Hi, we want a folding hand truck that climbs stairs, for people in flats without a lift who bring up shopping, drinks crates and parcels. It should take 60 kg on the level and 30 kg on ordinary home stairs, with risers of 150 to 190 mm. The load plate has to be at least 340 x 250 mm, or a crate won't sit on it. Keep the whole thing under 520 mm wide in use, for narrow stairwells. The grip must be at least 900 mm off the floor, and higher is better for tall users. People will haul on it, so the handle has to survive a 500 N pull.

It lives in a car boot. Folded, it must lie within 720 x 530 x 120 mm, and it must weigh under 5 kg. Folding should take seconds, with no tools and no loose pieces, and nobody should have to touch dirty wheels. Setting the handle should need no more than 50 N from one hand. It will get rained on and must not hold water.

We plan 50,000 a year. Shops want to sell it at about €50, so it has to leave us at €18 or less. As you know, we're a household-goods moulder: our machines take parts up to about 420 mm across, and we buy in the metal parts. The line puts things together by hand with screwdrivers and small presses, so nothing may need fitting or adjusting by eye.

**Design reasoning**

**What the stairs and the boot ask**

60 kg is 589 N. I size the plate and running gear for 700 N, or 350 N a side, to cover overloading. For stairs I take 35 kg. The grip gets three cases: 600 N of pull on a tall step, 300 N of push over a sill, and 170 N to tilt back. A 700 N load in the middle of the plate needs 700 × 180 / 914 = 138 N to tilt, so 170 N leaves room for a load further out. With 60 kg on the nose it takes 589 × 332 / 914 = 214 N, which puts about 260 MPa into the posts and 100 MPa into the tubes, under their yields of 355 and 170 MPa.

**Getting up a step and still folding flat**

1. **Three wheels on a turning cluster, each side.** A plain wheel pulled level can't roll over a step as tall as its radius. A 190 mm riser would need wheels over 380 mm across, and two side by side are 760 mm wide, against 530 mm allowed.

2. **Wheels of 92 mm on 82 mm arms.** The wheel centres are 142 mm apart. Arms of 110 mm would all but reach a 190 mm tread by turning alone, but each cluster would then be 282 mm wide, and two side by side 564 mm. With 82 mm arms they take 500 mm, and 522 mm with wheels pointing outward. The price is a hard pull, because the user drags the wheel over the edge of the step.

3. **The clusters fold behind the frame.** Left standing, they are 234 mm deep, against 120 mm allowed. Each sits on a carrier that turns 90 degrees on a vertical post. The posts are 376 mm apart and the axles 55 mm from them, so the folded axles lie 266 mm apart. Two wheels that point at each other need 2 × 128 = 256 mm. With posts 342 mm apart and axles 50 mm from them they would overlap by 14 mm, and the user would have to turn a dirty cluster first.

4. **The plate drives the fold.** Hand-turned carriers would be simpler, but the user would have to hold the wheels. A zinc bevel sector on each plate ear meshes 1:1 with teeth moulded on the carrier, so raising the plate lays the clusters flat. Forks on the carriers snap over bars on the plate and hold it shut. Torsion springs help the carriers out again. Under load, a key on each carrier stands in a notch in the plate's heel and keeps side forces off the teeth.

**Frame and plate**

5. **Steel posts, 20 x 2.5 mm, S355.** Tilting back puts 170 × 844 / 2 = 72 Nm into each post at the lower collar screw. The drilled section there is about 350 mm³, which gives about 200 MPa. Aluminium 6063 of this size would be near its yield, and a weld would soften it. Each post bends inward once and is welded to a box-tube shoe that holds an upright.

6. **A two-shell yoke in plain PP.** Steel carries the bending, so the yoke only has to clamp the joint, tie left to right and give a carrying slot. At 405 mm wide it fits our machines, and PP serves the cost.

7. **A die-cast A380 toe plate, 414 x 305 mm.** The deck is 3.5 mm thick on ribs, with five openings to save weight. A pressed sheet would need ears, catch bars and buffers welded on; the casting includes them. A 340 x 250 mm crate has to lie flat between the gussets and in front of the yoke. A plate of 380 x 280 mm would leave only about 307 x 225 mm there; this one leaves 341 x 250 mm, less its cut front corners.

**The handle**

8. **Two telescopic stages.** Closed to 645 mm, one stage of 195 mm would reach only 840 mm; a longer one would pass 900 mm but take up more of the boot. Two give 1,001 mm from 645 mm closed, which suits tall users, for two more tubes. The tubes are 22 x 32, 17 x 27 and 12 x 22 mm with 1 mm walls. Tilting back puts about 70 MPa into the upper two where they leave their supports, and about 80 MPa into the outer one at the lock hole just inside the yoke, so none is oversized.

9. **Squeeze to release.** A second grip slides 8 mm toward the top one and lifts a rod in each inner tube. The rod's 35 degree tail draws a lock bolt back by 8 × tan 35° = 5.6 mm. Sprung lower bolts hold the lower stage, and a wedge withdraws them as the inner tubes land.

10. **Plugs and bushes take the pull, bolts take the push.** At full height the bolts have 0.35 mm of free play in their holes, so acetal plugs meet acetal bushes first. The smallest studs, on the upper bushes, carry 150 N on 21 mm² each, or 7 MPa.

11. **Open feet.** Rain in an outer tube runs down a groove in the lower plug and past a spacer that leaves four openings of about 4.7 x 10 mm.

**Running gear**

12. **Ball bearings in the wheels, a plain bore in the hub.** The wheels roll all day on two 608 bearings each. The cluster turns only a third of a turn per step, so a reamed nylon hub on a 14 mm steel axle is enough and saves bearings. The axle sees 350 × 23 = 8 Nm, or 31 MPa.

**Making it at 50,000 a year**

- Yoke, grips, brace, guide bushes, plugs, tube spacers, collars, carriers, hubs and wheel cores: injection moulded. They need draft, even walls and coring. Carrier and hub bores are reamed, because draft would leave them loose at one end.
- Tyres: TPU moulded over the cores.
- Toe plate: die cast, drilled in one jig and powder coated. Sectors and lock bolts: zinc die cast.
- Handle tubes: extruded, sawn, drilled and anodised.
- Posts and shoes: bent or sawn, drilled, welded in a jig and painted.
- Spiders: blanked, flanged, pierced and plated. Pull rods: blanked from galvanised strip. Hinge bushes and wheel spacers: turned. Springs: coiled.
- Stub axles: cold headed, drilled, tapped and plated.
- Bought: bearings, screws, nuts, washers, spring pins and rivets.

**Putting it together**

1. Press two bearings into each wheel with a spacer between them; bolt three wheels and a hub between two spiders.
2. Build each inner tube with its rod, bolt and plug, slide the bushed middle tube over it, and pin on the lower plug.
3. Push the outer tubes into the brace, fit the lower bushes and slide this stage over the uprights. Add the spacers, second grip, return springs and top grip.
4. Push on the welded legs, close the yoke and drive its 13 screws.
5. Fit collars, thrust washers, torsion springs and carriers.
6. Bush the post feet, offer up the plate, mesh the sectors and fit the hinge bolts.
7. Press in the stub axles and mount the clusters.

Pins, shoulders and screws locate the pieces, so no size is set by eye. The handle tubes would also go in turned half round, with their holes on the wrong side, so the jigs that hold them have a peg for a hole found in one wall only.

**Check against the brief**

- 60 kg on the level: to be tested. At 700 N I estimate a factor of 1.3 on the plate's yield with the load spread, and 1.2 with it centred 140 mm from the hinge. Missed if the whole load stands on the nose, 277 mm from the hinge, where the plate yields from about 420 N, against 589 N. Deeper gussets would foul the folded carriers. Gussets and ribs must be thicker instead, the gussets only toward the posts, to keep the deck's width, and only so far that the carriers' forks still swing in between them. The size has to be worked out and tested with 589 N on the nose.
- 30 kg on 150 to 190 mm risers: to be tested. At 35 kg I estimate peak pulls of about 370 N on the lowest and 580 N on the tallest. Nothing ratchets, so the user holds the load. Whether the buyer accepts so hard a pull is still to be asked; if not, the arms must grow, and the folded width with them.
- Plate: met, 414 x 305 mm in outline, with a clear deck of about 341 mm between the gussets and 250 mm in front of the yoke. A 340 x 250 mm crate lies flat there, but its two front corners overhang the plate's cut corners by about 33 x 49 mm.
- Width in use: met, 504 mm over the bolt ends, against 520 mm.
- Grip height: met, 1,001 mm, against 900 mm.
- 500 N pull: tubes and stops sized for 600 N; the top grip is to be tested.
- Folded size: met, 645 x 500 x 108 mm as the clusters stand, against 720 x 530 x 120 mm. With wheels pointing down or outward it reaches 686 mm long or 522 mm wide, still inside.
- Mass: about 4.6 kg as modelled. The thicker gussets and ribs add to that, so 5 kg is open until it is summed again.
- Folding with no tools or loose pieces: met, the two grips and the plate work every lock and nothing comes off. In seconds: to be tested.
- Folding without touching wheels: met between the wheels at every cluster angle, not yet shown past other parts (see below). The axles fold 376 − 2 × 55 = 266 mm apart, and wheels that point at each other need 256 mm.
- Handle release: the springs need 22 to 39 N of the 50 N allowed; friction, also in the sliding stages, is to be tested. Above 11 N, the return springs must be softer.
- Rain: drains provided, to be tested.
- Moulded parts within 420 mm: met, 405 mm at most.
- Hand assembly: to be tested on a first batch.
- €18: not costed; bought parts, mouldings and labour must be summed before release. PP mouldings, plain hub bores, moulded gear teeth and the one-piece plate serve it.

Two more points are open. The empty plate has no latch to hold it open: work out whether its weight and the torsion springs resist the wheels' drag, or add a catch. And the clusters pass other parts closely: about 1 mm while folding, and 1.7 mm at the hinge bolts in use. End float takes 0.3 mm of that and tilt on the axle 0.15 / 35 × 94 = 0.4 mm. Moulding tolerances and the carriers' flex must be added; if they use up the rest, the clusters must move outward.

Not yet in the model that follows:
- Holds up release: the thicker gussets and ribs; a new sum of the mass with them, against 5 kg; the sums of clearance, of cost and of what holds the empty plate open; the buyer's answer on the pull.

design.py (build123d, millimetres) builds the pieces and their assembly, and ends with product, the parts list, where each made piece names the folder of its shop programs. Its other words: bodies: what moves as one, the first standing still; joins: how the copies of a body hold; joints: a tree, each at 0 in the pose drawn; after: joints that move first; holds_by: the pair that keeps a setting, or hand, or load; lifted: off the floor for this move; stops: copies that meet at the end of a range; loops: pins that close a linkage; couples: gears, screws, belts and cables; followers: pushed along until they touch; rolls: how it runs on the floor; springs: their two ends; order: each copy with the way it comes from, and how far; show: about six seconds of the product at work; along: threaded on before the wire is fixed; limbs: a latch, tab or flap that bends as part of its piece; carries: the load of its use; yearly: how many are made in a year; spec: the ratings, loads, sizes and flows of such a product. Part 1 of 2:

FILE: design.py
"""Folding stair-climbing hand truck, open, with its handle down. The toe plate points to +y."""
from math import acos, cos, pi, radians, sin, tan

from build123d import *


WALL, RIB, DRAFT = 2.5, 1.6, 1
SIDES = (-1, 1)

# Toe plate, as it is cast. Outlines are corners (x, y) or (x, y, radius); most give the right half.
PLATE_W, PLATE_D, PLATE_T, HEEL_Y, HINGE_H = 414, 305, 3.5, -28, 36
FOOT_H, RAIL_H, RAIL_X, RAIL_Y = 5.5, 14, 162, 8  # ribs under the deck; those at the sides reach the floor
RAKE, BEVEL = 2.5, (5, 2.3)  # open, the deck falls toward its bevelled nose
DECK_Z, NOSE_Y = FOOT_H + PLATE_T, HEEL_Y + PLATE_D
PLATE = [(PLATE_W / 2, HEEL_Y), (PLATE_W / 2, 173, 25), (137, NOSE_Y, 15)]
FRONT_WINDOW = [(14.5, 66, 19), (140, 225, 2), (124, 254, 12), (14.5, 254, 8)]
SIDE_WINDOW = [(56, 15, 16), (169, 15, 5), (169, 166, 10), (148, 194, 6), (46.5, 68, 2)]
MIDDLE_WINDOW = [(-50, -7, 4), (50, -7, 4), (0, 82, 10)]
FEET = [(205.5, -13, 4), (205.5, 169, 25), (135, 274, 15)]  # the ribs' outline, and the cells between them
MIDDLE_CELL, FRONT_CELL = [(49, -9, 1.5), (36, 89, 2)], [(2, 93, 2), (40, 93, 12), (151, 234, 2), (129, 267, 11), (2, 267, 2)]
SIDE_CELL = [(53, -9, 2), (170.5, -9, 2), (170.5, 202, 25), (152, 228.5, 2), (40.5, 87, 2)]
EDGE_CELL = [(175.5, -9, 2), (200.5, -9, 2), (200.5, 162, 30), (175.5, 198.5, 2)]
DIMPLE_D, DIMPLE_H, DIMPLE_PITCH = 3, 0.7, (6, 8)
LIP_Z, KERB_W, KERB_Z = 12.5, 72, 22.5
WING = [(141, 10), (148.5, 10), (149.5, 32, 3), (161, 38.5, 25), (175, 40), (175, 10)]

# Fold. Heights on hinge block and carrier count from the hinge.
POST_X, HINGE_Z, FOLD = 188, 44, 90
POST_D, POST_WALL, POST_FOOT = 20, 2.5, 9
POST_BEND, POST_R, BEND_START = 90, 40, -3
EAR_IN, EAR_OUT, EAR_R, LUG_R = 11, 16, 18.5, 7.5
BLOCK_Y, NOTCH_Y, NOTCH_W, NOTCH_H = HEEL_Y + 1, -20.5, 14, 5
SADDLE_Y, SADDLE_H, SADDLE_R, SWEEP_R = -6, 10, 10.8, 22  # the folding spiders pass just outside SWEEP_R
ARCH_R, BLEND_R = 10, 2  # the saddle stands on an arch, and is blended into the ears
BUSH_D, HINGE_HOLE = 9, 6.1
HINGE_BUSH = (HINGE_HOLE, BUSH_D, 2 * EAR_IN - 0.4)
MODULE, TEETH, BACKLASH, PRESSURE_ANGLE = 2.5, 13, 0.8, 20  # bevel sectors, 1:1
GEAR_NEAR, GEAR_FAR, GEAR_R, SECTOR_TAIL = 12, 19, 18, 6
LOCK_X, LOCK_H, LOCK_Y, LOCK_T, LOCK_GAP, LOCK_SLOPE = -7, 13.5, -24.5, 4, 0.25, 0.8  # the carrier's key in the heel's notch
FORK_H, FORK_REACH, PRONG_W, PRONG_ROOT, PRONG_TIP, BULB_D = 70, 24, 11, 2.3, 1.2, 3
CATCH_D, GUSSET_X, GUSSET_T, BUFFER_H = 6, 14.5, 5.5, 103
FORK_R = (CATCH_D + BULB_D) / 2
BULBS = [Vector(FORK_REACH, FORK_H) + polar(FORK_R, angle) for angle in (-85, 38)]  # the bar comes in on a slant, hence unequal prongs
CATCH = Vector(FORK_REACH, FORK_H).rotate(Axis.Z, RAKE - FOLD) + Vector(0, HINGE_H)
GUSSET = [(10, 5), (175, 5), (175, 8), (157, 15, 30), (132, 15), (80, 19, 60), (10, 19)]

# Carrier, collar and return spring
BORE_D, SLEEVE_R, NECK_R, FLANGE_R, CARRIER_H = 20.3, 14, 12.5, 19, 81.7
ARM_IN, ARM_OUT, BOSS_R = 2.5, 19.5, 16
REACH, ARM_WALL = 55, 3  # so short that the clusters fold side by side, whichever way their wheels point
BUTTRESS_L, BUTTRESS_RIBS = 38, (24, 39, 54, 69, 79.8)
BUTTRESS = [(5, 0), (-13.5, 0), (-13.5, -28, 4), (-4, 2.5 - BUTTRESS_L), (5, 2.5 - BUTTRESS_L)]
BUTTRESS_ROOM = [(2.2, -5), (-9.5, -5), (-9.5, -25.5), (-1, -33.5, 1), (2.2, -33.5, 1)]
COLLAR_Z, STEP_H, COLLAR_R, FLAT_Y = HINGE_Z + 82, 28.5, 16.3, 15.3
COLLAR_BOLTS = (30.5, 44.5)
SKIRT_R, SKIRT_H, THRUST_T = 16.4, 23, 1.5
NECK_H = COLLAR_Z + SKIRT_H - THRUST_T - HINGE_Z
STOP_H, STOP_Y, STOP_ANGLE, STOP_ROOT = 9, 20, 132, 3.5
# Toward the load, the carrier's lug and the collar fill out a corner, where they take the stairs' blows and the tyres' drag in a turn
STOP = [(-1, 1), (-1, STOP_Y), (-17.8, STOP_Y - 0.3, 3), (-18.8, 1)]
STOP_RIB, STOP_RIB_T = [(11, -1), (18.5, -1), (18.5, -3), (11, -18)], 4  # props the lug under the flange
LUG_CORE, CORNER_CORE = (-7.5, 16.6, 1), (-14, 12.5, 10.5)  # where the cores that hollow lug and corner end
WIRE_D, COIL_R, COIL_TURNS, COIL_PITCH, COIL_START, PRELOAD = 1.4, 14.5, 3.75, 2, -45, 70
LEG_R, LEG_DOWN, LEG_OUT, LEG_BEND, LEG_HOLE_H = 3.2, 4, 5, 45, 4

# Wheel clusters
TRACK_X, SPIDER_R, WHEEL_D, WHEEL_W, TYRE_IN, TONGUE_R = 230.5, 82, 92, 22, 28, 39
AXLE_Z = WHEEL_D / 2 + SPIDER_R / 2
SPIDER_T, SPIDER_H, SPIDER_BEND, TIP_R, WAIST, WAIST_R = 1.5, 6.5, 3, 12.5, 20, 35
BEARING_D, BEARING_BORE, BEARING_W, BEARING_GRIP = 22, 8, 7, 0.3  # sealed ball bearing 608
SHIM_T, WHEEL_HOLE, END_FLOAT = 1, 8.2, 0.3
HUB_W, HUB_R = WHEEL_W + 2 * SHIM_T, 29
SPIGOT_D, PEG_D, PEG_R = 20, 4, 24
AXLE_D, AXLE_FLATS, AXLE_HEAD, AXLE_SEAT = 14, 18, 4, ARM_IN + 2
AXLE_THREAD, AXLE_CORE, AXLE_TAP, AXLE_DRILL = 8, 6.8, 17, 22
AXLE_GRIP, AXLE_PLAY = 0.08, 0.15  # in reamed bores: tight in the carrier, running in the hub
AXLE_WASHER, END_WASHER = (14, 20, 1), (8.4, 24, 2)  # DIN 988 shim ring and ISO 7093 M8 washer
ARMS = (90, 210, 330)
SPIDER_HOLES = [(0, 0, SPIGOT_D + 0.2), *[(*polar(r, angle), size) for r, size in ((PEG_R, PEG_D + 0.5), (SPIDER_R, WHEEL_HOLE)) for angle in ARMS]]
CLUSTER_OUT = HUB_W / 2 + SPIDER_T
HUB_IN, HUB_OUT = POST_X + ARM_OUT + AXLE_WASHER[2] + END_FLOAT - TRACK_X, CLUSTER_OUT + 0.2
AXLE_L = TRACK_X + HUB_OUT + END_FLOAT - POST_X - AXLE_SEAT
WHEEL_SPACER = (WHEEL_HOLE, 12, WHEEL_W - 2 * BEARING_W)

# Yoke. Heights count from its necks.
YOKE_Z, UPRIGHT_X, CHANNEL_W, CHANNEL_H, SEAT_D, SCREW_HOLE = COLLAR_Z + 52, 87, 29, (9, 103), 10, 5.5
YOKE_T, CREST_T, SEAT_T, CHANNEL_T = 14, 4, 11.5, 19  # depths from the seam
CREST_WALL = 2  # midway between the walls of shoulders and channels, so that they shrink alike
SHOULDER = [(173.5, 0), (202.5, 0), (202.5, 31, 45), (150, 62.5, 60), (117.5, 102.5, 14), (90, 102.5), (90, 18), (151, 18, 60), (173.5, 12.5, 12)]
CREST = [(20, 68, 300), (65.5, 66.5, 12), (65.5, 51), (76, 51), (76, 102.5), (71, 102, 3), (64, 96, 14), (51, 94, 1.2), (56.5, 80.5, 1.6), (52, 78.5, 1.6), (43.5, 99, 4), (35.5, 78.5, 1.6), (31, 80.5, 1.6), (35.5, 92, 1.2)]
CREST_ROOM = [(20, 70, 300), (67.5, 68.5, 12), (67.5, 55, 1), (72, 55, 1), (72, 99.5, 1), (66, 94, 1), (66, 83, 5), (59.5, 83, 1), (57.5, 77, 4), (49.5, 77, 3), (43.5, 93, 2), (37.5, 77, 3), (27.5, 77, 4), (32.5, 90, 1)]
LOWER_BAR = [(UPRIGHT_X, 19), (UPRIGHT_X, 55), (65, 55, 3.5), (64.5, 42, 9)]
NECK_SCREW, TUBE_SCREWS = (183, 16.5), (16.5, 61)
# M5 screws, heads to the rear: (x, height, depth of the head's seat, length)
NECK_SCREWS = [(s * NECK_SCREW[0], NECK_SCREW[1], SEAT_T, 30) for s in SIDES]
SHELL_SCREWS = [(s * x, h, SEAT_T, 25) for x, h in ((110, 91), (35.5, 31)) for s in SIDES]
CREST_SCREWS = [(x, h, CREST_T, 16) for x, h in ((-61, 88), (0, 79), (61, 88))]
CHANNEL_SCREWS = [(s * UPRIGHT_X, h, CHANNEL_T, 45) for h in TUBE_SCREWS for s in SIDES]
COLLAR_SCREWS = [(s * POST_X, COLLAR_Z + h - YOKE_Z, FLAT_Y, 35) for s in SIDES for h in COLLAR_BOLTS]
YOKE_SCREWS = NECK_SCREWS + SHELL_SCREWS + CREST_SCREWS + CHANNEL_SCREWS
NUT_FLATS, NUT_BOSS, NUT_BACK, TIP_SUNK = 8, 12.5, 7, 0.5  # a nut sits NUT_BACK behind its screw's tip, in a pocket that hides both
SHOE, SHOE_WALL, BEAD, SPACER_H = (25, 35, 70), 1.2, 2, 58  # steel box tube that ties post and upright
POST_LEG = POST_X - POST_R - UPRIGHT_X - SHOE[0] / 2

# Handle. Tubes are (width, depth, length), sockets (width, depth, height, corner radius).
OUTER, MIDDLE, INNER = (22, 32, 348), (17, 27, 289), (12, 22, 360)  # even steps of 5 for wall and bush
TUBE_WALL, TUBE_R = 1, 3
LINER_L, LINER_T, LINER_GAP, FIT, PLAY = 94, 1.2, 8, 0.2, 0.5
STUD_DOWN, LOWER_STUD, UPPER_STUD = 13, (8, 3.9), (6, 2)  # the bushes' studs: (diameter, length)
FIX_DOWN, FIX_PAD, FIX_HOLE, RIVET_D, RIVET_HEAD = 22, 4.5, 5.2, 5, 9.5  # rivets on the load side
BRACE_SOCKET, SECOND_SOCKET, TOP_SOCKET, GRIP_GAP = (28, 38, 47, 3), (26, 34, 45, 10), (27, 30, 39, 9), 10
BRACE = [(87, 2), (87, 38), (74.5, 38), (74.5, 25, 6)]
SECOND_GRIP = [(10, 21, 18), (25, 17.5, 30), (41, 21.5, 6), (48, 17.5, 12), (62, 15.5, 25), (87, 2), (87, 42)]
CHEEK, CHEEK_T = [(40, 29, 160), (87, 8), (87, 42)], 1  # the second grip's face, arched over its finger notches
GRIP_T, SEAM_H, INSERT_X = 26, 26, 52
BEAD_W, BEAD_Z, CUFF_H, RAISED = 2.4, 32, 4, 0.6  # the top grip's beads beside the insert, and the cuffs on its sockets
ARCH = [(73.2, -2), (72, 16.5, 7), (INSERT_X + 0.5, 16.5), (INSERT_X + 0.2, SEAM_H)]
SCALLOPS = [(14, -10, 18), (29, -15.5, 20), (42, -10, 14), (INSERT_X - 0.3, -10.5), (INSERT_X + 0.1, 4)]
TAB_X, BEAM_Y, BEAM_T, BEAM_H = 58, 5.5, 2.2, 18.5

# Handle locks, all inside the tubes. Heights on a plug count from the foot of its tube.
LOWER_HEAD, LOWER_SHANK, LOWER_BOLT_H, LOWER_PIN_H = 4, 20, 14, 5
UPPER_HEAD, UPPER_SHANK, UPPER_BOLT_H, UPPER_PIN_H = 14, 14, -6, 8
BOLT_W, BOLT_L, BOLT_H, NOSE_L, SPIGOT_L, LOCK_PLAY, PIN_D = 8, 13, 7, 4.4, 2, 0.7, 4
LOWER_NOSE, UPPER_NOSE = 6.5, 4.5  # the lower bolts slide over the upper ones' holes
WEDGE_ANGLE, ROD_ANGLE, CAM_BACK, CAM_W, ROD_W, ROD_T = 20, 35, 7, 4.6, 4.2, 1.5  # the bolts' slanted grooves, and the rod
SQUEEZE, LOWER_THROW, WEDGE_DEPTH = 8, 2.5, 8
DRAIN_W, DRAIN_Y, SPACER_FLANGE = 8, 6.5, 10  # rain leaves the outer tubes by a groove in the lower plug, and past the spacer's short flanges
LOCK_SPRING, RETURN_SPRING = (0.5, 5.2, 7.5, 13, 5), (0.8, 7.6, 24, 35, 13)  # (wire, diameter, fitted, free, coils)

OUTER_Z = YOKE_Z + CHANNEL_H[0]
MIDDLE_Z = OUTER_Z + SPACER_H + LOWER_HEAD  # closed, its plug stands on the spacer
INNER_Z = MIDDLE_Z + LOWER_SHANK + UPPER_HEAD
OUTER_TOP, MIDDLE_TOP, INNER_TOP = OUTER_Z + OUTER[2], MIDDLE_Z + MIDDLE[2], INNER_Z + INNER[2]
LOWER_STROKE, UPPER_STROKE = MIDDLE_TOP - LINER_L - MIDDLE_Z, MIDDLE_TOP - LINER_L - INNER_Z
STUD_Z, LOWER_BOLT_Z, UPPER_BOLT_Z = MIDDLE_TOP - STUD_DOWN, MIDDLE_Z + LOWER_BOLT_H, INNER_Z + UPPER_BOLT_H
BRACE_Z, TOP_GRIP_Z = OUTER_TOP + WALL - BRACE_SOCKET[2], INNER_TOP + WALL - TOP_SOCKET[2]
SECOND_GRIP_Z = TOP_GRIP_Z - GRIP_GAP - SECOND_SOCKET[2]
GRIP_PIN_Z, ROD_TOP = SECOND_GRIP_Z + SECOND_SOCKET[2] / 2, INNER_TOP - RETURN_SPRING[2]
WEDGE_SLOPE, ROD_SLOPE = tan(radians(WEDGE_ANGLE)), tan(radians(ROD_ANGLE))
UPPER_THROW = SQUEEZE * ROD_SLOPE
# The bolts' shoulders. Both point to the load: the upper one is shot through both tubes, the lower one is held back by the upper plug's wedge.
LOWER_BOLT_Y, UPPER_BOLT_Y = MIDDLE[1] / 2 - TUBE_WALL - LOWER_THROW, MIDDLE[1] / 2 - TUBE_WALL - 0.3
ROD_Y = UPPER_BOLT_Y - CAM_BACK + BOLT_H / 2 * ROD_SLOPE
RAMP_Y = LOWER_BOLT_Y - CAM_BACK - CAM_W / 2 - BOLT_H / 2 * WEDGE_SLOPE
WEDGE_Y, WINDOW_Y = RAMP_Y + CAM_W - 0.3, RAMP_Y - WALL  # the upper and the lower plug are widest here

# Holes in the tubes: (height, diameter, the side from which it is drilled, depth)
UP, DOWN, FRONT, REAR, RIGHT, LEFT = [0, 0, 1], [0, 0, -1], [0, 1, 0], [0, -1, 0], [1, 0, 0], [-1, 0, 0]
ONE_WALL, THROUGH = 4, 38
LOWER_HOLE, UPPER_HOLE = [(nose + LOCK_PLAY, FRONT, ONE_WALL) for nose in (LOWER_NOSE, UPPER_NOSE)]
SHOE_HOLES = [(h - CHANNEL_H[0], SCREW_HOLE, FRONT, THROUGH) for h in TUBE_SCREWS]
OUTER_HOLES = [*SHOE_HOLES, (LOWER_BOLT_Z + LOWER_STROKE - OUTER_Z, *LOWER_HOLE), (STUD_Z - OUTER_Z, LOWER_STUD[0], RIGHT, THROUGH),
               *[(UPPER_BOLT_Z + lift - OUTER_Z, *UPPER_HOLE) for lift in (0, UPPER_STROKE, LOWER_STROKE)]]
MIDDLE_HOLES = [(LOWER_PIN_H, PIN_D, FRONT, THROUGH), (LOWER_BOLT_H, *LOWER_HOLE), (STUD_Z - MIDDLE_Z, UPPER_STUD[0], FRONT, THROUGH),
                *[(UPPER_BOLT_Z + lift - MIDDLE_Z, *UPPER_HOLE) for lift in (0, UPPER_STROKE)]]
INNER_HOLES = [(UPPER_PIN_H, PIN_D, RIGHT, THROUGH), (GRIP_PIN_Z + SQUEEZE / 2 - INNER_Z, PIN_D + SQUEEZE, RIGHT, THROUGH),
               (INNER[2] - FIX_DOWN, FIX_HOLE, FRONT, ONE_WALL)]

ON_END = (Align.CENTER, Align.CENTER, Align.MIN)
FORWARD, BACKWARD, FLIP = Rot(-90, 0, 0), Rot(90, 0, 0), Rot(0, 180, 0)
PLATE_PLACE = Pos(0, 0, HINGE_Z) * Rot(-RAKE, 0, 0) * Pos(0, 0, -HINGE_H)


def outline(corners, inset=0):
    """A face through corners (u, v) or (u, v, radius)."""
    with BuildSketch() as face:
        Polygon(*[corner[:2] for corner in corners])
        for u, v, *radius in corners:
            if radius:
                fillet(face.vertices().sort_by_distance((u, v))[0], radius[0])
        if inset:
            offset(amount=-inset, kind=Kind.INTERSECTION)
    return face.sketch


def mirrored(corners):
    return [(-u, *rest) for u, *rest in reversed(corners)]


def span(u0, u1, v0, v1, *radius):
    return outline([(u0, v0, *radius), (u1, v0, *radius), (u1, v1, *radius), (u0, v1, *radius)])


def centred(width, depth, *radius):
    return span(-width / 2, width / 2, -depth / 2, depth / 2, *radius)


def disc(diameter):
    with BuildSketch() as face:
        Circle(diameter / 2)
    return face.sketch


def hexagon(flats):
    return outline([polar(flats / 3**0.5, angle) for angle in range(0, 360, 60)])


def drafted(face, z0, z1, angle=DRAFT, edge=0):
    """The face extruded from z0 to z1: true size at z = 0, narrowing upward, its top edge rounded."""
    with BuildPart() as body:
        extrude(Pos(0, 0, z0) * face, z1 - z0)
        draft(body.faces().sort_by(Axis.Z)[1:-1], Plane.XY, angle)
        if edge:
            fillet(body.faces().sort_by(Axis.Z)[-1].edges(), edge)
    return body.part


def turned(corners, arc=360):
    """Corners (r, z) revolved about Z."""
    with BuildPart() as body:
        revolve(Plane.XZ * outline(corners), Axis.Z, arc)
    return body.part


def ring(bore, diameter, length):
    with BuildPart() as body:
        Cylinder(diameter / 2, length, align=ON_END)
        Hole(bore / 2)
    return body.part


# ---- Toe plate and fold

def hinge_fork():
    """The room between the ears widens upward, which leads the bush in. At its rear the saddle lies flat against the post"""
    side = [(EAR_IN, SADDLE_Y, BLEND_R), (EAR_IN, EAR_R + 2)]
    with BuildPart() as room:
        add(drafted(outline(side + mirrored(side)), DECK_Z - HINGE_H, EAR_R + 1, -DRAFT))
        with Locations(Rot(RAKE, 0, 0) * Pos(0, SADDLE_R - POST_D / 2, SADDLE_H - ARCH_R / 2)):
            Cylinder(SADDLE_R, EAR_R, align=ON_END)
    return room.part


def hinge_pocket():
    """Open below: the post's foot swings in it, under the arch that carries the saddle's thrust into both ears"""
    half, depth = EAR_IN + 0.3, SADDLE_H + HINGE_H + RAIL_H
    side = [(half, NOTCH_Y - 1.5, 8), (half, SADDLE_Y + BLEND_R)]
    with BuildPart() as pocket:
        add(drafted(span(-half, half, HEEL_Y, 0), -depth, 0))
        fillet(pocket.edges().group_by(Axis.Z)[-1].filter_by(Axis.Y), ARCH_R)
        add(drafted(outline(side + mirrored(side)), -depth, 0), mode=Mode.INTERSECT)
    return Pos(0, 0, SADDLE_H) * pocket.part


def catch_window():
    """Lets the die form the catch bar's underside"""
    with BuildPart() as window:
        with Locations((0, CATCH.X, CATCH.Y - HINGE_H)):
            add(drafted(centred(2 * GUSSET_X - GUSSET_T + 0.8, 18), -CATCH.Y - RAIL_H, 0, 1.5))
            Cylinder(CATCH_D / 2, 2 * GUSSET_X, rotation=(0, 90, 0), mode=Mode.SUBTRACT)
    return window.part


def lock_seat():
    """The carrier's key lies against this flank until the plate is raised, and then slides out over it"""
    with BuildPart() as seat:
        low, front = LOCK_H - LOCK_GAP, LOCK_Y + LOCK_T / 2 + LOCK_GAP
        extrude(Plane.XZ * outline([(LOCK_X, low), (NOTCH_W / 2, low), (NOTCH_W / 2, low + 10), (LOCK_X - 10 / LOCK_SLOPE, low + 10)]), 30, dir=(0, -1, 0))
        extrude(Plane.YZ * outline([(-30, low), (front, low), (front + 16, low + 10), (-30, low + 10)]), 20, both=True, mode=Mode.INTERSECT)
    return Rot(RAKE, 0, 0) * seat.part

def hinge_block():
    """The right one, about the point where hinge and post cross."""
    with BuildPart() as block:
        add(drafted(span(-EAR_OUT, EAR_OUT, BLOCK_Y, EAR_R), DECK_Z - 1 - HINGE_H, EAR_R))
        fillet(block.edges().group_by(Axis.Z)[-1].sort_by(Axis.Y)[-1], EAR_R)  # the carrier rests on this rim when the truck is lifted
        with Locations(Rot(RAKE, 0, 0) * Pos(0, 0, EAR_R - 0.1)):
            Box(50, 60, 10, align=ON_END, mode=Mode.SUBTRACT)
        lug = outline([(-LUG_R - 1, 25), (-LUG_R - 0.5, LUG_R, 2), (LUG_R - 0.2, LUG_R, LUG_R), (LUG_R + 0.2, -12, 4), (25, -17), (25, 25)])
        with BuildPart(mode=Mode.SUBTRACT) as seat:  # its two flats key the bevel sector
            extrude(Plane.YZ.offset(EAR_IN - 2) * lug, 10)
            fillet(seat.faces().sort_by(Axis.X)[0].edges(), BLEND_R - 0.2)
        add(Pos(0, 0, NOTCH_H) * drafted(span(-NOTCH_W / 2 + 0.5, NOTCH_W / 2, HEEL_Y - 2, NOTCH_Y, BLEND_R), 0, EAR_R, -2), mode=Mode.SUBTRACT)
        add([lock_seat(), hinge_fork()], mode=Mode.SUBTRACT)
    return block.part

def gussets():
    """Two ribs that run forward from the ears, with the catch bar and the buffer that meets the collar"""
    buffer = Vector(STOP_Y, BUFFER_H).rotate(Axis.Z, RAKE - FOLD)
    with BuildPart() as ribs:
        with Locations(*[(s * GUSSET_X, 0, DECK_Z) for s in SIDES]):
            add(drafted(span(-GUSSET_T / 2, GUSSET_T / 2, EAR_R - 2, 173), -1, 12, 1.5))
        extrude(Plane.YZ * outline(GUSSET), 20, both=True, mode=Mode.INTERSECT)
        with Locations((0, *tuple(CATCH)[:2])):
            Cylinder(CATCH_D / 2, 2 * GUSSET_X, rotation=(0, 90, 0))
        add(Pos(0, buffer.X + 1, DECK_Z) * drafted(centred(12, 4, 1.5), -1, HINGE_H + buffer.Y - DECK_Z, 2, edge=0.8))
    return ribs.part


def plate_ribs():
    """A lattice that stands on the floor along both sides and at the nose"""
    with BuildSketch() as lattice:
        add(outline(FEET + mirrored(FEET)))
        add([outline(cell) for cell in (MIDDLE_CELL + mirrored(MIDDLE_CELL), FRONT_CELL, SIDE_CELL, EDGE_CELL)], mode=Mode.SUBTRACT)
        add([outline(mirrored(cell)) for cell in (FRONT_CELL, SIDE_CELL, EDGE_CELL)], mode=Mode.SUBTRACT)
    with BuildPart() as ribs:
        add(Pos(0, 0, FOOT_H) * drafted(lattice.sketch, -RAIL_H, 1, -2))
        floor = outline([(HEEL_Y, RAIL_H), (RAIL_Y, 0), (PLATE_D, 0), (PLATE_D, -RAIL_H), (HEEL_Y, -RAIL_H)])
        extrude(PLATE_PLACE.inverse() * Plane.YZ.location * floor, PLATE_W, both=True, mode=Mode.SUBTRACT)
        Box(2 * RAIL_X, 2 * PLATE_D, RAIL_H, align=(Align.CENTER, Align.CENTER, Align.MAX), mode=Mode.SUBTRACT)
    return ribs.part


def make_toe_plate(drilled=True):
    windows = [MIDDLE_WINDOW, FRONT_WINDOW, SIDE_WINDOW, mirrored(FRONT_WINDOW), mirrored(SIDE_WINDOW)]
    with BuildSketch() as deck:
        add(outline(PLATE + mirrored(PLATE)))
        add([outline(window) for window in windows], mode=Mode.SUBTRACT)
    with BuildSketch() as tread:
        add(outline(PLATE + mirrored(PLATE), DIMPLE_D))
        add([outline(window, -DIMPLE_D) for window in windows], mode=Mode.SUBTRACT)
        add(span(POST_X - 22, PLATE_W, HEEL_Y, 177), mode=Mode.SUBTRACT)
    across, along = DIMPLE_PITCH
    grid = [((i + j % 2 / 2) * across, HEEL_Y + 9 + j * along) for i in range(PLATE_W // across // 2) for j in range(PLATE_D // along - 1)]
    dimples = sorted({(s * x, y, DECK_Z) for x, y in grid if tread.faces()[0].is_inside((x, y)) for s in SIDES})
    with BuildPart() as dimple:
        with BuildSketch(Plane.XY.offset(DIMPLE_H)) as mouth:
            RegularPolygon(DIMPLE_D, 4)
        loft([Vertex(0, 0, -DIMPLE_H), mouth.sketch])
    with BuildPart() as plate:
        add(Pos(0, 0, FOOT_H) * drafted(deck.sketch, 0, PLATE_T, 3))
        add(plate_ribs())
        fillet(plate.edges(Select.NEW), 0.8)
        run, fall = BEVEL
        nose = outline([(-2 * run, fall), (0, -fall), (0, fall)])
        extrude(Pos(0, NOSE_Y, DECK_Z) * Plane.YZ.location * nose, PLATE_W, both=True, mode=Mode.SUBTRACT)
        add(Pos(0, 0, FOOT_H) * drafted(span(-PLATE_W / 2, PLATE_W / 2, HEEL_Y, HEEL_Y + 5), 0, LIP_Z - FOOT_H, 3))
        fillet(plate.edges().sort_by_distance((0, HEEL_Y + 5, DECK_Z))[0], 1)
        with BuildPart() as kerb:
            add(Pos(0, 0, FOOT_H) * drafted(span(-KERB_W / 2, KERB_W / 2, HEEL_Y, HEEL_Y + 5), 0, KERB_Z - FOOT_H, 3))
            fillet(kerb.edges().group_by(Axis.Z)[-1].filter_by(Axis.Y), 5)
        fillet([plate.edges().sort_by_distance((s * KERB_W / 2, HEEL_Y + 2.5, LIP_Z))[0] for s in SIDES], 4)
        with Locations(*[(s * POST_X, 0, 0) for s in SIDES]):
            add(gussets())
        fillet(plate.edges(Select.NEW), 0.5)
        with BuildPart():
            add(Pos(0, 0, HINGE_H) * drafted(span(137, 177, BLOCK_Y, BLOCK_Y + 3), -HINGE_H, 10))
            extrude(Plane.XZ * outline(WING), 30, mode=Mode.INTERSECT)
            add(Pos(POST_X, 0, HINGE_H) * hinge_block())
            mirror(about=Plane.YZ)
        for s in SIDES:
            fillet(plate.edges().sort_by_distance((s * (POST_X - GUSSET_X + 1), EAR_R + 0.3, GUSSET[-1][1]))[0], 6)
            with Locations((s * POST_X, 0, HINGE_H)):
                add([hinge_pocket(), catch_window()], mode=Mode.SUBTRACT)
                with Locations(*[Rot(RAKE - fold, 0, -s * fold) * Pos(s * (SWEEP_R + 10), 0) for fold in range(15, FOLD, 15)]):
                    Box(20, 90, 90, mode=Mode.SUBTRACT)  # the corner is cut back for the spider, which passes here as it folds
                if drilled:
                    Cylinder(HINGE_HOLE / 2, 4 * EAR_OUT, rotation=(0, 90, 0), mode=Mode.SUBTRACT)
        with Locations(*dimples):
            add(dimple.part, mode=Mode.SUBTRACT)
    return plate.part


def bevel_teeth(count):
    """Involute teeth on a root cone about Z, apex at the origin, spread evenly about 45 degrees."""
    distance, angle, pitch = MODULE * TEETH / 2 * 2**0.5, radians(PRESSURE_ANGLE), 360 / TEETH
    base, root = distance * cos(angle), distance - 1.25 * MODULE

    def flank(radius):
        roll = acos(base / radius)
        half = (pi * MODULE - BACKLASH) / 4 / distance + tan(angle) - angle - tan(roll) + roll
        return radius * cos(half) - distance, radius * sin(half)

    foot, tip = (root - distance - 0.6, flank(base)[1] + 0.1), flank(distance + MODULE)
    with BuildSketch() as section:
        with BuildLine():
            ThreePointArc(foot, flank(distance), tip)
            mirror(about=Plane.XZ)
            for u, v in (foot, tip):
                Line((u, v), (u, -v))
        make_face()
    with BuildPart() as tooth:
        loft([Rot(0, 45, 0) * Pos(0, 0, k * distance) * section.face().scale(k, about=(0, 0, 0)) for k in (0.55, 1.25)])
    slope = root / (2 * distance - root)
    with BuildPart() as gear:
        add(Rot(0, 0, 45 - count * pitch / 2) * turned([(0, 0), (slope * GEAR_FAR, GEAR_FAR), (0, GEAR_FAR)], count * pitch))
        with PolarLocations(0, count, 45 - (count - 1) * pitch / 2, count * pitch):
            add(tooth.part)
        add(turned([(0, GEAR_NEAR), (GEAR_R - 0.4, GEAR_NEAR), (GEAR_R, GEAR_FAR), (0, GEAR_FAR)]), rotation=(0, 0, 225), mode=Mode.INTERSECT)
    return gear.part


def make_bevel_sector():
    seat, rim, tail = LUG_R + 0.15, LUG_R + WALL, -SECTOR_TAIL
    with BuildPart() as sector:
        add(bevel_teeth(4))
        add(Pos(0, 0, GEAR_FAR) * drafted(outline([(tail, tail, 5), (rim, tail, 1), (rim, rim, rim), (tail, rim, 1)]), GEAR_NEAR - GEAR_FAR, 0, -1.5))
        add(Pos(0, 0, EAR_OUT + 0.1) * drafted(outline([(-9, -9), (seat, -9), (seat, seat, seat), (-9, seat)]), -5, 0, 1.5), mode=Mode.SUBTRACT)
        Hole(HINGE_HOLE / 2)
    return sector.part


def post_bar(*diameters):
    """The post's shape; z = 0 where it enters the yoke."""
    with BuildPart() as bar:
        with BuildLine(Plane.XZ):
            Line((0, HINGE_Z - POST_FOOT - YOKE_Z), (0, BEND_START))
            bend = JernArc((0, BEND_START), (0, 1), POST_R, POST_BEND)
            Line(bend @ 1, bend @ 1 + (bend % 1) * POST_LEG)
        with BuildSketch(Plane.XY.offset(HINGE_Z - POST_FOOT - YOKE_Z)):
            for diameter, mode in zip(diameters, (Mode.ADD, Mode.SUBTRACT)):
                Circle(diameter / 2, mode=mode)
        sweep()
    return bar.part


# Holes through the post: (a point on the axis, its direction, diameter)
POST_HOLES = [
    ((0, 0, HINGE_Z - YOKE_Z), (1, 0, 0), BUSH_D + 0.1),
    *[((0, 0, COLLAR_Z + h - YOKE_Z), (0, 1, 0), 5.2) for h in COLLAR_BOLTS],
    ((NECK_SCREW[0] - POST_X, 0, NECK_SCREW[1]), (0, 1, 0), SCREW_HOLE),
]


def make_post():
    with BuildPart() as post:
        add(post_bar(POST_D, POST_D - 2 * POST_WALL))
        for at, along, diameter in POST_HOLES:
            with Locations(Plane(at, z_dir=along)):
                Hole(diameter / 2)
    return post.part


def carrier_arm():
    """Built along Z, the axle's direction: a web with crossed ribs, and the boss for the axle."""
    axle, end = (-REACH, AXLE_Z - HINGE_Z), -REACH - BOSS_R
    shape = [(0, GEAR_FAR + 0.5, 2), (0, CARRIER_H - 0.5, 3), (end, axle[1] + 12, 15), (end, axle[1] - 15, 15)]
    with BuildSketch() as cells:
        add(outline(shape, ARM_WALL))
        for angle in (65, -65):
            with Locations((25 - REACH, axle[1])):
                Rectangle(90, WALL, rotation=angle, mode=Mode.SUBTRACT)
        with Locations(axle):
            Circle(AXLE_D / 2 + 3.4, mode=Mode.SUBTRACT)
            with PolarLocations(BOSS_R, 8):
                Rectangle(BOSS_R + 2, ARM_WALL, mode=Mode.SUBTRACT)
        offset(offset(amount=-0.9, kind=Kind.INTERSECTION), 0.9)  # rounds the corners
    with BuildPart() as arm:
        with Locations((0, 0, ARM_IN)):
            add(drafted(outline(shape), 0, ARM_OUT - ARM_IN, edge=1))
        with Locations((0, 0, ARM_OUT)):
            add([drafted(cell, ARM_IN + ARM_WALL - ARM_OUT, 1, -0.6) for cell in cells.faces()], mode=Mode.SUBTRACT)
    return arm.part


def axle_seat(reamed):
    """The stub axle is pressed through the whole arm, and its head is sunk in a hexagon"""
    with BuildPart() as seat:
        with Locations(Plane.YZ * Pos(-REACH, AXLE_Z - HINGE_Z, AXLE_SEAT)):
            add(drafted(hexagon(AXLE_FLATS + 0.2), -AXLE_SEAT, 0))
            if reamed:
                Cylinder(AXLE_D / 2, ARM_OUT, align=ON_END)
            else:
                add(drafted(disc(AXLE_D - 0.15), 0, ARM_OUT - AXLE_SEAT, 0.6))
    return seat.part


def buttress_room():
    """The buttress is cored from below, on both sides of the wall that carries the key"""
    with BuildSketch() as room:
        add(outline(BUTTRESS_ROOM))
        Circle(BORE_D / 2 + WALL, mode=Mode.SUBTRACT)
        with Locations((0, LOCK_Y)):
            Rectangle(30, LOCK_T, mode=Mode.SUBTRACT)
    return [Pos(0, 0, GEAR_FAR) * drafted(cell, 0, BUTTRESS_RIBS[-1] - 1.5 - GEAR_FAR, 0.5) for cell in room.faces()]


def lock_key():
    """Stands in the notch of the open plate and takes the wheels' side loads off the teeth."""
    top = BUTTRESS_RIBS[0]
    with BuildPart() as key:
        add(Pos(0, LOCK_Y, GEAR_FAR) * drafted(span(LOCK_X - 6, ARM_IN + 1.5, -LOCK_T / 2, LOCK_T / 2), LOCK_H - GEAR_FAR, top - GEAR_FAR, -0.5))
        side = [(LOCK_X, LOCK_H), (0, LOCK_H), (top - LOCK_H, top + 8), (LOCK_X - 10, top + 8), (LOCK_X - 10, LOCK_H + 10 * LOCK_SLOPE)]
        extrude(Plane.XZ * outline(side), BUTTRESS_L, both=True, mode=Mode.INTERSECT)
    return key.part


def fork():
    """Snaps on the folded plate's catch bar. Built along Z, the way its slide leaves."""
    with BuildSketch() as shape:
        add(span(SLEEVE_R - 3, SLEEVE_R + 0.2, FORK_H - FORK_R - 2.5, FORK_H + FORK_R + 2.5))
        for up, bulb in zip(SIDES, BULBS):
            root, tip = FORK_H + up * FORK_R, bulb.Y + up * (BULB_D - PRONG_TIP - 0.1) / 2
            add(outline([(SLEEVE_R, root + PRONG_ROOT / 2), (SLEEVE_R, root - PRONG_ROOT / 2), (bulb.X, tip - PRONG_TIP / 2), (bulb.X, tip + PRONG_TIP / 2)]))
            add(Pos(bulb) * disc(BULB_D))
        fillet(shape.vertices().group_by(Axis.X)[1].sort_by(Axis.Y)[1:-1], 0.8)
    return drafted(shape.sketch, -PRONG_W / 2, PRONG_W / 2, 0.6)


def stop_block(plan):
    """Ends in the face on which the carrier's lug and the collar meet, which is rounded at both their roots"""
    face = outline([(-45, -3.7), (30, -2.2), (30, 0), (0, 0, STOP_ROOT), (-0.2, STOP_H, STOP_ROOT), (-45, STOP_H)])
    with BuildPart() as block:
        add(drafted(plan, -4, STOP_H + 1, 0.6))
        extrude(Rot(0, 0, STOP_ANGLE) * Plane.YZ.location * face, 45, both=True, mode=Mode.INTERSECT)
    return block.part


def collar_notch():
    """The lug swings in it, and its ends stop the carrier"""
    return stop_block(span(-25, 25, -STOP[0][0], 25))


def make_right_carrier(reamed=True):
    inward = Plane.YZ.offset(ARM_IN)
    low, top = BUTTRESS_RIBS[0] - 1.5, CARRIER_H - 0.3
    with BuildPart() as carrier:
        for h in BUTTRESS_RIBS:
            add(inward * drafted(span(2 - BUTTRESS_L, -2, h - WALL / 2, h + WALL / 2), -18, 0, -DRAFT))
        extrude(outline(BUTTRESS), CARRIER_H, mode=Mode.INTERSECT)
        extrude(Pos(0, 0, BUTTRESS_RIBS[0]) * outline(BUTTRESS, 1.5), BUTTRESS_RIBS[-1] - BUTTRESS_RIBS[0])
        with BuildPart() as column:
            add(inward * drafted(span(-BUTTRESS_L, 4.5 - BUTTRESS_L, low, top, 1.8), -7.5, 0, -DRAFT))
            fillet(column.faces().sort_by(Axis.X)[0].edges(), 1.5)
        web = [(-2, low), (-2, top), (-BUTTRESS_L, top, 1.8), (-REACH - 4, AXLE_Z - HINGE_Z + 12), (-BUTTRESS_L, AXLE_Z - HINGE_Z + 12), (-BUTTRESS_L, low, 1.8)]
        add(inward * drafted(outline(web), 0, ARM_WALL))
        add(Plane.YZ * carrier_arm())
        add(turned([(0, GEAR_FAR), (GEAR_R + 0.3, GEAR_FAR), (GEAR_R + 0.3, GEAR_FAR + 2.5), (SLEEVE_R, GEAR_FAR + 3), (SLEEVE_R, CARRIER_H - 3.4),
                    (FLANGE_R, CARRIER_H - 3), (FLANGE_R, CARRIER_H), (NECK_R, CARRIER_H), (NECK_R - 0.3, NECK_H), (0, NECK_H)]), rotation=(0, 0, 90))
        add([*buttress_room(), axle_seat(reamed)], mode=Mode.SUBTRACT)
        add(lock_key())
        add(bevel_teeth(5), rotation=(0, 0, RAKE))
        coil_room = turned([(0, -4), (NECK_R - 1, -4), (NECK_R - 1, 0.5), (SKIRT_R - 0.75, 3.4, 2), (SKIRT_R - 0.6, 10), (0, 10)])
        add(Pos(0, 0, CARRIER_H) * (stop_block(outline(STOP)) - coil_room))
        add(Pos(0, 0, CARRIER_H) * Pos(LUG_CORE) * drafted(disc(WALL), 0, STOP_H, -0.5), mode=Mode.SUBTRACT)
        add(Plane.YZ * Pos(0, CARRIER_H) * drafted(outline(STOP_RIB), -STOP_RIB_T, 0, -DRAFT))
        add(Plane.XZ * fork(), rotation=(0, 0, 180))
        with Locations(Rot(0, 0, COIL_START) * Pos(COIL_R, -LEG_R, CARRIER_H)):
            Hole(WIRE_D / 2 + 0.1, LEG_HOLE_H)
        add(drafted(disc(BORE_D + 0.9), 0, GEAR_FAR - 3), mode=Mode.SUBTRACT)  # keeps the reamer off the teeth
        if reamed:
            Hole(BORE_D / 2)
        else:
            add(turned([(0, 0), (BORE_D / 2 - 0.05, 0), (BORE_D / 2 - 0.6, NECK_H / 2), (BORE_D / 2 - 0.1, NECK_H), (0, NECK_H)]), mode=Mode.SUBTRACT)
    return carrier.part


def make_left_carrier(reamed=True):
    return mirror(make_right_carrier(reamed), Plane.YZ)


def nut_pocket(seat, length):
    """For the ISO 7040 M5 nut of a screw along Z"""
    return Pos(0, 0, length - seat - NUT_BACK) * drafted(hexagon(NUT_FLATS + FIT), 0, NUT_BACK + 2, -DRAFT)


def collar_rooms():
    """The skirt that covers the spring, and the ribbed seat for the post above it"""
    top = YOKE_Z - COLLAR_Z
    with BuildSketch() as seat:
        Circle(COLLAR_R - 3)
        for width, angle in ((11, 90), (WALL, 0)):
            Rectangle(2 * COLLAR_R, width, rotation=angle, mode=Mode.SUBTRACT)
        Circle(BORE_D / 2)
    with BuildPart() as rooms:
        add(drafted(disc(2 * SKIRT_R), 0, SKIRT_H, 0.6))
        add(Pos(0, 0, SKIRT_H + 3) * drafted(seat.sketch, 0, top - SKIRT_H - 3, -0.6))
        Cylinder(BORE_D / 2, SKIRT_H + 3, align=ON_END)
    return rooms.part


def make_right_collar():
    top, (*_, seat, length) = YOKE_Z - COLLAR_Z, COLLAR_SCREWS[0]
    leg_x = LEG_R - (COIL_R + LEG_R) * cos(radians(LEG_BEND))
    with BuildPart() as collar:
        add(turned([(0, 0), (FLANGE_R, 0, 0.8), (FLANGE_R, STEP_H, 1.5), (COLLAR_R, STEP_H), (COLLAR_R, top, 0.8), (0, top)]), rotation=(0, 0, 180))
        add(turned([(SKIRT_R + 1, 12), (FLANGE_R + 1, 12), (FLANGE_R + 1, STEP_H - 1, 1), (SKIRT_R + 1, STEP_H - 1)], 120), rotation=(0, 0, -60))
        with BuildPart():
            extrude(outline(STOP), STEP_H)
            Cone(STEP_H + SKIRT_R, SKIRT_R, STEP_H - 1, align=ON_END, mode=Mode.INTERSECT)
        slot = Pos(CORNER_CORE) * FORWARD * drafted(span(-1.5, 1.5, -STEP_H, 0, 1.4), 0, 8, -DRAFT)
        add([collar_rooms(), collar_notch(), slot], mode=Mode.SUBTRACT)
        with Locations((0, -FLAT_Y - 5, COLLAR_BOLTS[0] - 5)):
            Box(30, 10, 30, align=ON_END, mode=Mode.SUBTRACT)
        boss = span(-NUT_BOSS / 2, NUT_BOSS / 2, -COLLAR_BOLTS[1] - NUT_BOSS / 2, NUT_BOSS / 2 - COLLAR_BOLTS[0], 4)  # hides the nuts
        add(FORWARD * Pos(0, 0, length - seat + TIP_SUNK) * drafted(boss, -NUT_BACK, 0))
        add([Pos(0, 0, h) * FORWARD * nut_pocket(seat, length) for h in COLLAR_BOLTS], mode=Mode.SUBTRACT)
        add(Plane.XZ.offset(10) * drafted(span(leg_x - WIRE_D / 2, leg_x + WIRE_D, 9, 20, 0.5), 0, 12, -DRAFT), mode=Mode.SUBTRACT)  # anchors the spring
        with Locations(*[Plane.XZ * Pos(0, h) for h in COLLAR_BOLTS]):
            Hole(5.2 / 2)
    return collar.part


def make_left_collar():
    return mirror(make_right_collar(), Plane.YZ)


def make_right_torsion_spring():
    """Its lower leg stands in the carrier, its upper one in the collar's slot; folding winds it tighter."""
    rise = LEG_DOWN + LEG_R
    with BuildPart() as spring:
        with BuildLine():
            Line((COIL_R, -LEG_R, 0), (COIL_R, -LEG_R, LEG_DOWN))
            TangentArc((COIL_R, -LEG_R, LEG_DOWN), (COIL_R, 0, rise), tangent=(0, 0, 1))
            coil = Helix(COIL_PITCH, COIL_TURNS * COIL_PITCH, COIL_R, (0, 0, rise))
            chord = (coil % 1).rotate(Axis.Z, -LEG_BEND / 2) * 2 * LEG_R * sin(radians(LEG_BEND / 2))
            bend = TangentArc(coil @ 1, coil @ 1 + chord, tangent=coil % 1)
            Line(bend @ 1, bend @ 1 + (bend % 1) * LEG_OUT)
        with BuildSketch(Pos(COIL_R, -LEG_R)):
            Circle(WIRE_D / 2)
        sweep()
    return spring.part


def make_left_torsion_spring():
    return mirror(make_right_torsion_spring(), Plane.YZ)


def make_hinge_bush():
    return ring(*HINGE_BUSH)

# ---- Wheel clusters

def spider_corners(margin=0):
    end, tip = SPIDER_R + TIP_R + margin, TIP_R + margin
    arm = [(end, 0.5 - tip, tip), (end, tip - 0.5, tip), (*polar(WAIST + 1.1 * margin, 60), WAIST_R - margin)]
    return [(*tuple(Vector(x, y).rotate(Axis.Z, angle))[:2], radius) for angle in ARMS for x, y, radius in arm]


def spider_form(inset, height):
    """The outside of the dished plate, or with one thickness of inset its inside."""
    with BuildPart() as form:
        extrude(Pos(0, 0, inset) * outline(spider_corners(), inset), height - inset)
        fillet(form.edges().group_by(Axis.Z)[0], SPIDER_BEND + SPIDER_T - inset)
    return form.part


def make_spider():
    with BuildPart() as spider:
        add(spider_form(0, SPIDER_H))
        add(spider_form(SPIDER_T, SPIDER_H), mode=Mode.SUBTRACT)
        for x, y, diameter in SPIDER_HOLES:
            with Locations((x, y)):
                Hole(diameter / 2)
    return spider.part

def make_cluster_hub(reamed=True):
    with BuildSketch() as shape:
        add(outline(spider_corners()))
        RegularPolygon(HUB_R, 3, major_radius=False, rotation=30, mode=Mode.INTERSECT)
    with BuildSketch() as cells:
        offset(shape.sketch, -WALL, kind=Kind.INTERSECTION)
        Circle(SPIGOT_D / 2 + 1, mode=Mode.SUBTRACT)
        with PolarLocations(PEG_R, 3, 90):
            Rectangle(2 * PEG_R, 2, mode=Mode.SUBTRACT)
            Circle(PEG_D / 2 + 0.5, mode=Mode.SUBTRACT)
    with BuildPart() as hub:
        add(drafted(shape.sketch, 0, HUB_W / 2))
        add([drafted(cell, WALL / 2, HUB_W, -DRAFT) for cell in cells.faces()], mode=Mode.SUBTRACT)
        with Locations((0, 0, HUB_W / 2)), PolarLocations(PEG_R, 3, 90):
            add(drafted(disc(PEG_D), 0, SPIDER_T))
        mirror(about=Plane.XY)
        add(Pos(0, 0, HUB_W / 2) * drafted(disc(SPIGOT_D), 0, HUB_OUT - HUB_W / 2))
        add(Pos(0, 0, -HUB_W / 2) * drafted(disc(SPIGOT_D), HUB_IN + HUB_W / 2, 0, -DRAFT))
        if reamed:
            Hole(AXLE_D / 2)
        else:
            bore = AXLE_D / 2 - 0.05
            add(turned([(0, -25), (bore, -25), (bore - 0.23, 0), (bore, 25), (0, 25)]), mode=Mode.SUBTRACT)
    return hub.part


def make_wheel_core():
    half, seat = WHEEL_W / 2, (BEARING_D - BEARING_GRIP) / 2
    # A lead-in, the least draft and a shoulder: the seat is tight over its whole depth
    bore = [(seat + 0.35, half), (seat + 0.07, half - 0.6), (seat, half - BEARING_W), (seat - 1.2, half - BEARING_W)]
    with BuildPart() as core:
        add(turned([(seat - 1.3, 0), (TONGUE_R, 0), (TONGUE_R - 0.1, 2.2, 1), (TYRE_IN, 2.2), (TYRE_IN - 0.2, half - 0.5), (TYRE_IN - WALL, half - 0.5),
                    (TYRE_IN - 3, 1.5, 1), (seat + 3, 1.5, 1), (seat + 2.7, half), *bore]))
        with PolarLocations(0, 6):
            add(drafted(span(seat + 2, TYRE_IN - 1.5, -1.1, 1.1), 0, half - 2))  # spokes
        mirror(about=Plane.XY)
        with PolarLocations((TYRE_IN + TONGUE_R) / 2, 6, 30):
            Hole(1.5)  # the tyre keys through these
    return core.part


def tyre_form():
    with BuildPart() as form:
        with BuildSketch(Plane.XZ):
            with Locations((TYRE_IN + 2, 0)):
                Ellipse(WHEEL_D / 2 - TYRE_IN - 1.7, WHEEL_W / 2)
            add(span(TYRE_IN - 0.5, WHEEL_D / 2, -WHEEL_W, WHEEL_W), mode=Mode.INTERSECT)  # leaves a narrow running band
        revolve(axis=Axis.Z)
    return form.part


def make_tyre():
    with BuildPart() as tyre:
        add(tyre_form())
        add(make_wheel_core(), mode=Mode.SUBTRACT)
    return tyre.part


def make_wheel_spacer():
    return ring(*WHEEL_SPACER)


def axle_shank():
    """Corners (r, z) from under the head: the seat in the carrier, then the hub's journal."""
    seat, journal, step = (AXLE_D + AXLE_GRIP) / 2, (AXLE_D - AXLE_PLAY) / 2, ARM_OUT - AXLE_SEAT
    return [(seat, 0), (seat, step - 0.5), (journal, step), (journal, AXLE_L - 0.5), (journal - 0.5, AXLE_L), (0, AXLE_L)]


def make_stub_axle():
    core = AXLE_CORE / 2
    with BuildPart() as axle:
        extrude(hexagon(AXLE_FLATS), -AXLE_HEAD)
        add(turned([(0, 0), *axle_shank()]))
        with Locations((0, 0, AXLE_L)):
            Hole(AXLE_THREAD / 2, AXLE_TAP)
            add(turned([(0, 0), (core, 0), (core, 2 - AXLE_DRILL), (0, -AXLE_DRILL)]), mode=Mode.SUBTRACT)
    return axle.part


# ---- Yoke

def shoulder(inset):
    with BuildPart() as body:
        add(drafted(outline(SHOULDER, inset), 0, YOKE_T - inset))
        for near, radius in (((167, 52), 12.5), ((110, 18), 9)):
            fillet(body.edges().sort_by_distance((*near, YOKE_T))[0], radius - inset)
    return body.part


def yoke_body(inset):
    """Shoulders and lower bar of one shell; with an inset, the room inside them."""
    with BuildPart() as body:
        add(shoulder(inset))
        mirror(about=Plane.YZ)
        add(drafted(outline(LOWER_BAR + mirrored(LOWER_BAR), inset), 0, YOKE_T - inset, edge=3 - inset))
    return body.part


def channel_seat(width, depth, top, radius=TUBE_R):
    """Its corners are as round as the tube's, so that the shell bows less as it cools"""
    with BuildPart() as seat:
        add(Pos(UPRIGHT_X, CHANNEL_H[0], depth / 2) * drafted(span(-width / 2, width / 2, -2, top), -depth, 0, 0.6))
        fillet(seat.edges().filter_by(Axis.Y).group_by(Axis.Z)[-1], radius)
    return seat.part


def yoke_seats():
    """Where the posts, their weld beads, the shoes and the outer tubes lie in a shell"""
    with BuildPart() as seats:
        add(Pos(POST_X, 0) * Rot(-90, 0, 0) * post_bar(BORE_D))
        with Locations((UPRIGHT_X + SHOE[0] / 2, BEND_START + POST_R)):
            add(drafted(centred(4 * BEAD, BORE_D + 2 * BEAD), -1, POST_D / 2 + BEAD))
        add(channel_seat(SHOE[0] + PLAY, SHOE[1], SHOE[2] + PLAY))
        add(channel_seat(OUTER[0] + PLAY, OUTER[1] + PLAY, CHANNEL_H[1]))
        add(channel_seat(UPPER_NOSE + 2, SHOE[1] - 0.6, UPPER_BOLT_Z - OUTER_Z + UPPER_NOSE / 2 + 0.7, 0.5))  # clears the lock bolt's tip
        mirror(about=Plane.YZ)
    return seats.part


def crest_room():
    """The crest is cored from the seam; its rim and the screws' bosses stay"""
    with BuildSketch() as room:
        add(outline(CREST_ROOM + mirrored(CREST_ROOM)))
        with Locations(CREST_SCREWS[1][:2]):
            Circle(SEAT_D / 2, mode=Mode.SUBTRACT)
    return drafted(room.sketch, -1, CREST_T - CREST_WALL, edge=0.6)


def yoke_half():
    """The shells close round the shoes and posts, and tie left to right; z = 0 is their seam."""
    with BuildPart() as ribs:
        for x, h, angle in ((188, 7, 0), (179, 27, 40), (162, 37, 70), (145, 50, 90), (128, 50, 90), (110, 60, 90), (12, 30, 90), (56, 30, 90)):
            add(Pos(x, h) * Rot(0, 0, angle) * drafted(centred(90 if angle else 40, RIB + 0.2), -1, YOKE_T, -0.5))
        add(Pos(UPRIGHT_X, 0) * drafted(span(0.5 - CHANNEL_W / 2, CHANNEL_W / 2 - 0.5, *CHANNEL_H), -1, YOKE_T, -0.5))
        mirror(about=Plane.YZ)
        with Locations(*[screw[:2] for screw in NECK_SCREWS + SHELL_SCREWS]):
            add(drafted(disc(NUT_BOSS), -1, YOKE_T, -DRAFT))
    with BuildPart() as shell:
        add(yoke_body(0))
        add(drafted(outline(CREST + mirrored(CREST)), 0, CREST_T, edge=0.9))
        with Locations(*[(s * UPRIGHT_X, 0) for s in SIDES]):
            add(drafted(span(-CHANNEL_W / 2, CHANNEL_W / 2, *CHANNEL_H), 0, CHANNEL_T, edge=2))
        add([yoke_body(WALL) - ribs.part, crest_room()], mode=Mode.SUBTRACT)
    return shell.part


def screw_holes():
    return [Pos(x, h, SEAT_T) * drafted(disc(SCREW_HOLE), -SEAT_T - 1, CHANNEL_T, 0.6) for x, h, *_ in YOKE_SCREWS]


def make_yoke_shell():
    with BuildPart() as shell:
        add(yoke_half())
        with Locations(*[screw[:3] for screw in NECK_SCREWS + SHELL_SCREWS]):
            add(drafted(disc(SEAT_D), 0, 4, -8), mode=Mode.SUBTRACT)
        add([yoke_seats(), *screw_holes()], mode=Mode.SUBTRACT)
    return shell.part


def make_front_shell():
    """The load leans on its two ribbed pads; every nut and screw tip lies sunk in a pocket"""
    (low, high), half = CHANNEL_H, CHANNEL_W / 2 - 2.5
    with BuildSketch() as pad:
        add(span(-half, half, low + 0.5, high - 2.5, 3))
        offset(amount=-2, mode=Mode.SUBTRACT)
        add([Pos(0, h) * centred(2 * half - 1, 2) for h in (*TUBE_SCREWS, 39, 82)])
        add([Pos(0, h) * centred(NUT_BOSS, NUT_BOSS, 3) for h in TUBE_SCREWS])
    with BuildPart() as shell:
        add(yoke_half())
        for x, h, seat, length in NECK_SCREWS + SHELL_SCREWS + CREST_SCREWS:
            add(Pos(x, h, length - seat + TIP_SUNK) * drafted(disc(NUT_BOSS), -9, 0))
        with Locations(*[(x, 0, length - seat + TIP_SUNK) for x, h, seat, length in CHANNEL_SCREWS[:2]]):
            add(drafted(pad.sketch, -NUT_BACK - 2, 0))
        add([Pos(x, h) * nut_pocket(*screw) for x, h, *screw in YOKE_SCREWS], mode=Mode.SUBTRACT)
        add([yoke_seats(), *screw_holes()], mode=Mode.SUBTRACT)
    return shell.part


# ---- Handle

def box_tube(size, holes, wall=TUBE_WALL):
    width, depth, length = size
    with BuildPart() as tube:
        with BuildSketch():
            RectangleRounded(width, depth, TUBE_R)
            RectangleRounded(width - 2 * wall, depth - 2 * wall, TUBE_R - wall, mode=Mode.SUBTRACT)
        extrude(amount=length)
        for height, diameter, side, deep in holes:
            with Locations(Plane((side[0] * width / 2, side[1] * depth / 2, height), z_dir=side)):
                Hole(diameter / 2, deep)
    return tube.part


def inside(tube, play):
    return tube[0] - 2 * TUBE_WALL - play, tube[1] - 2 * TUBE_WALL - play


def make_shoe():
    return box_tube(SHOE, SHOE_HOLES, SHOE_WALL)


def make_outer_tube():
    return box_tube(OUTER, OUTER_HOLES)
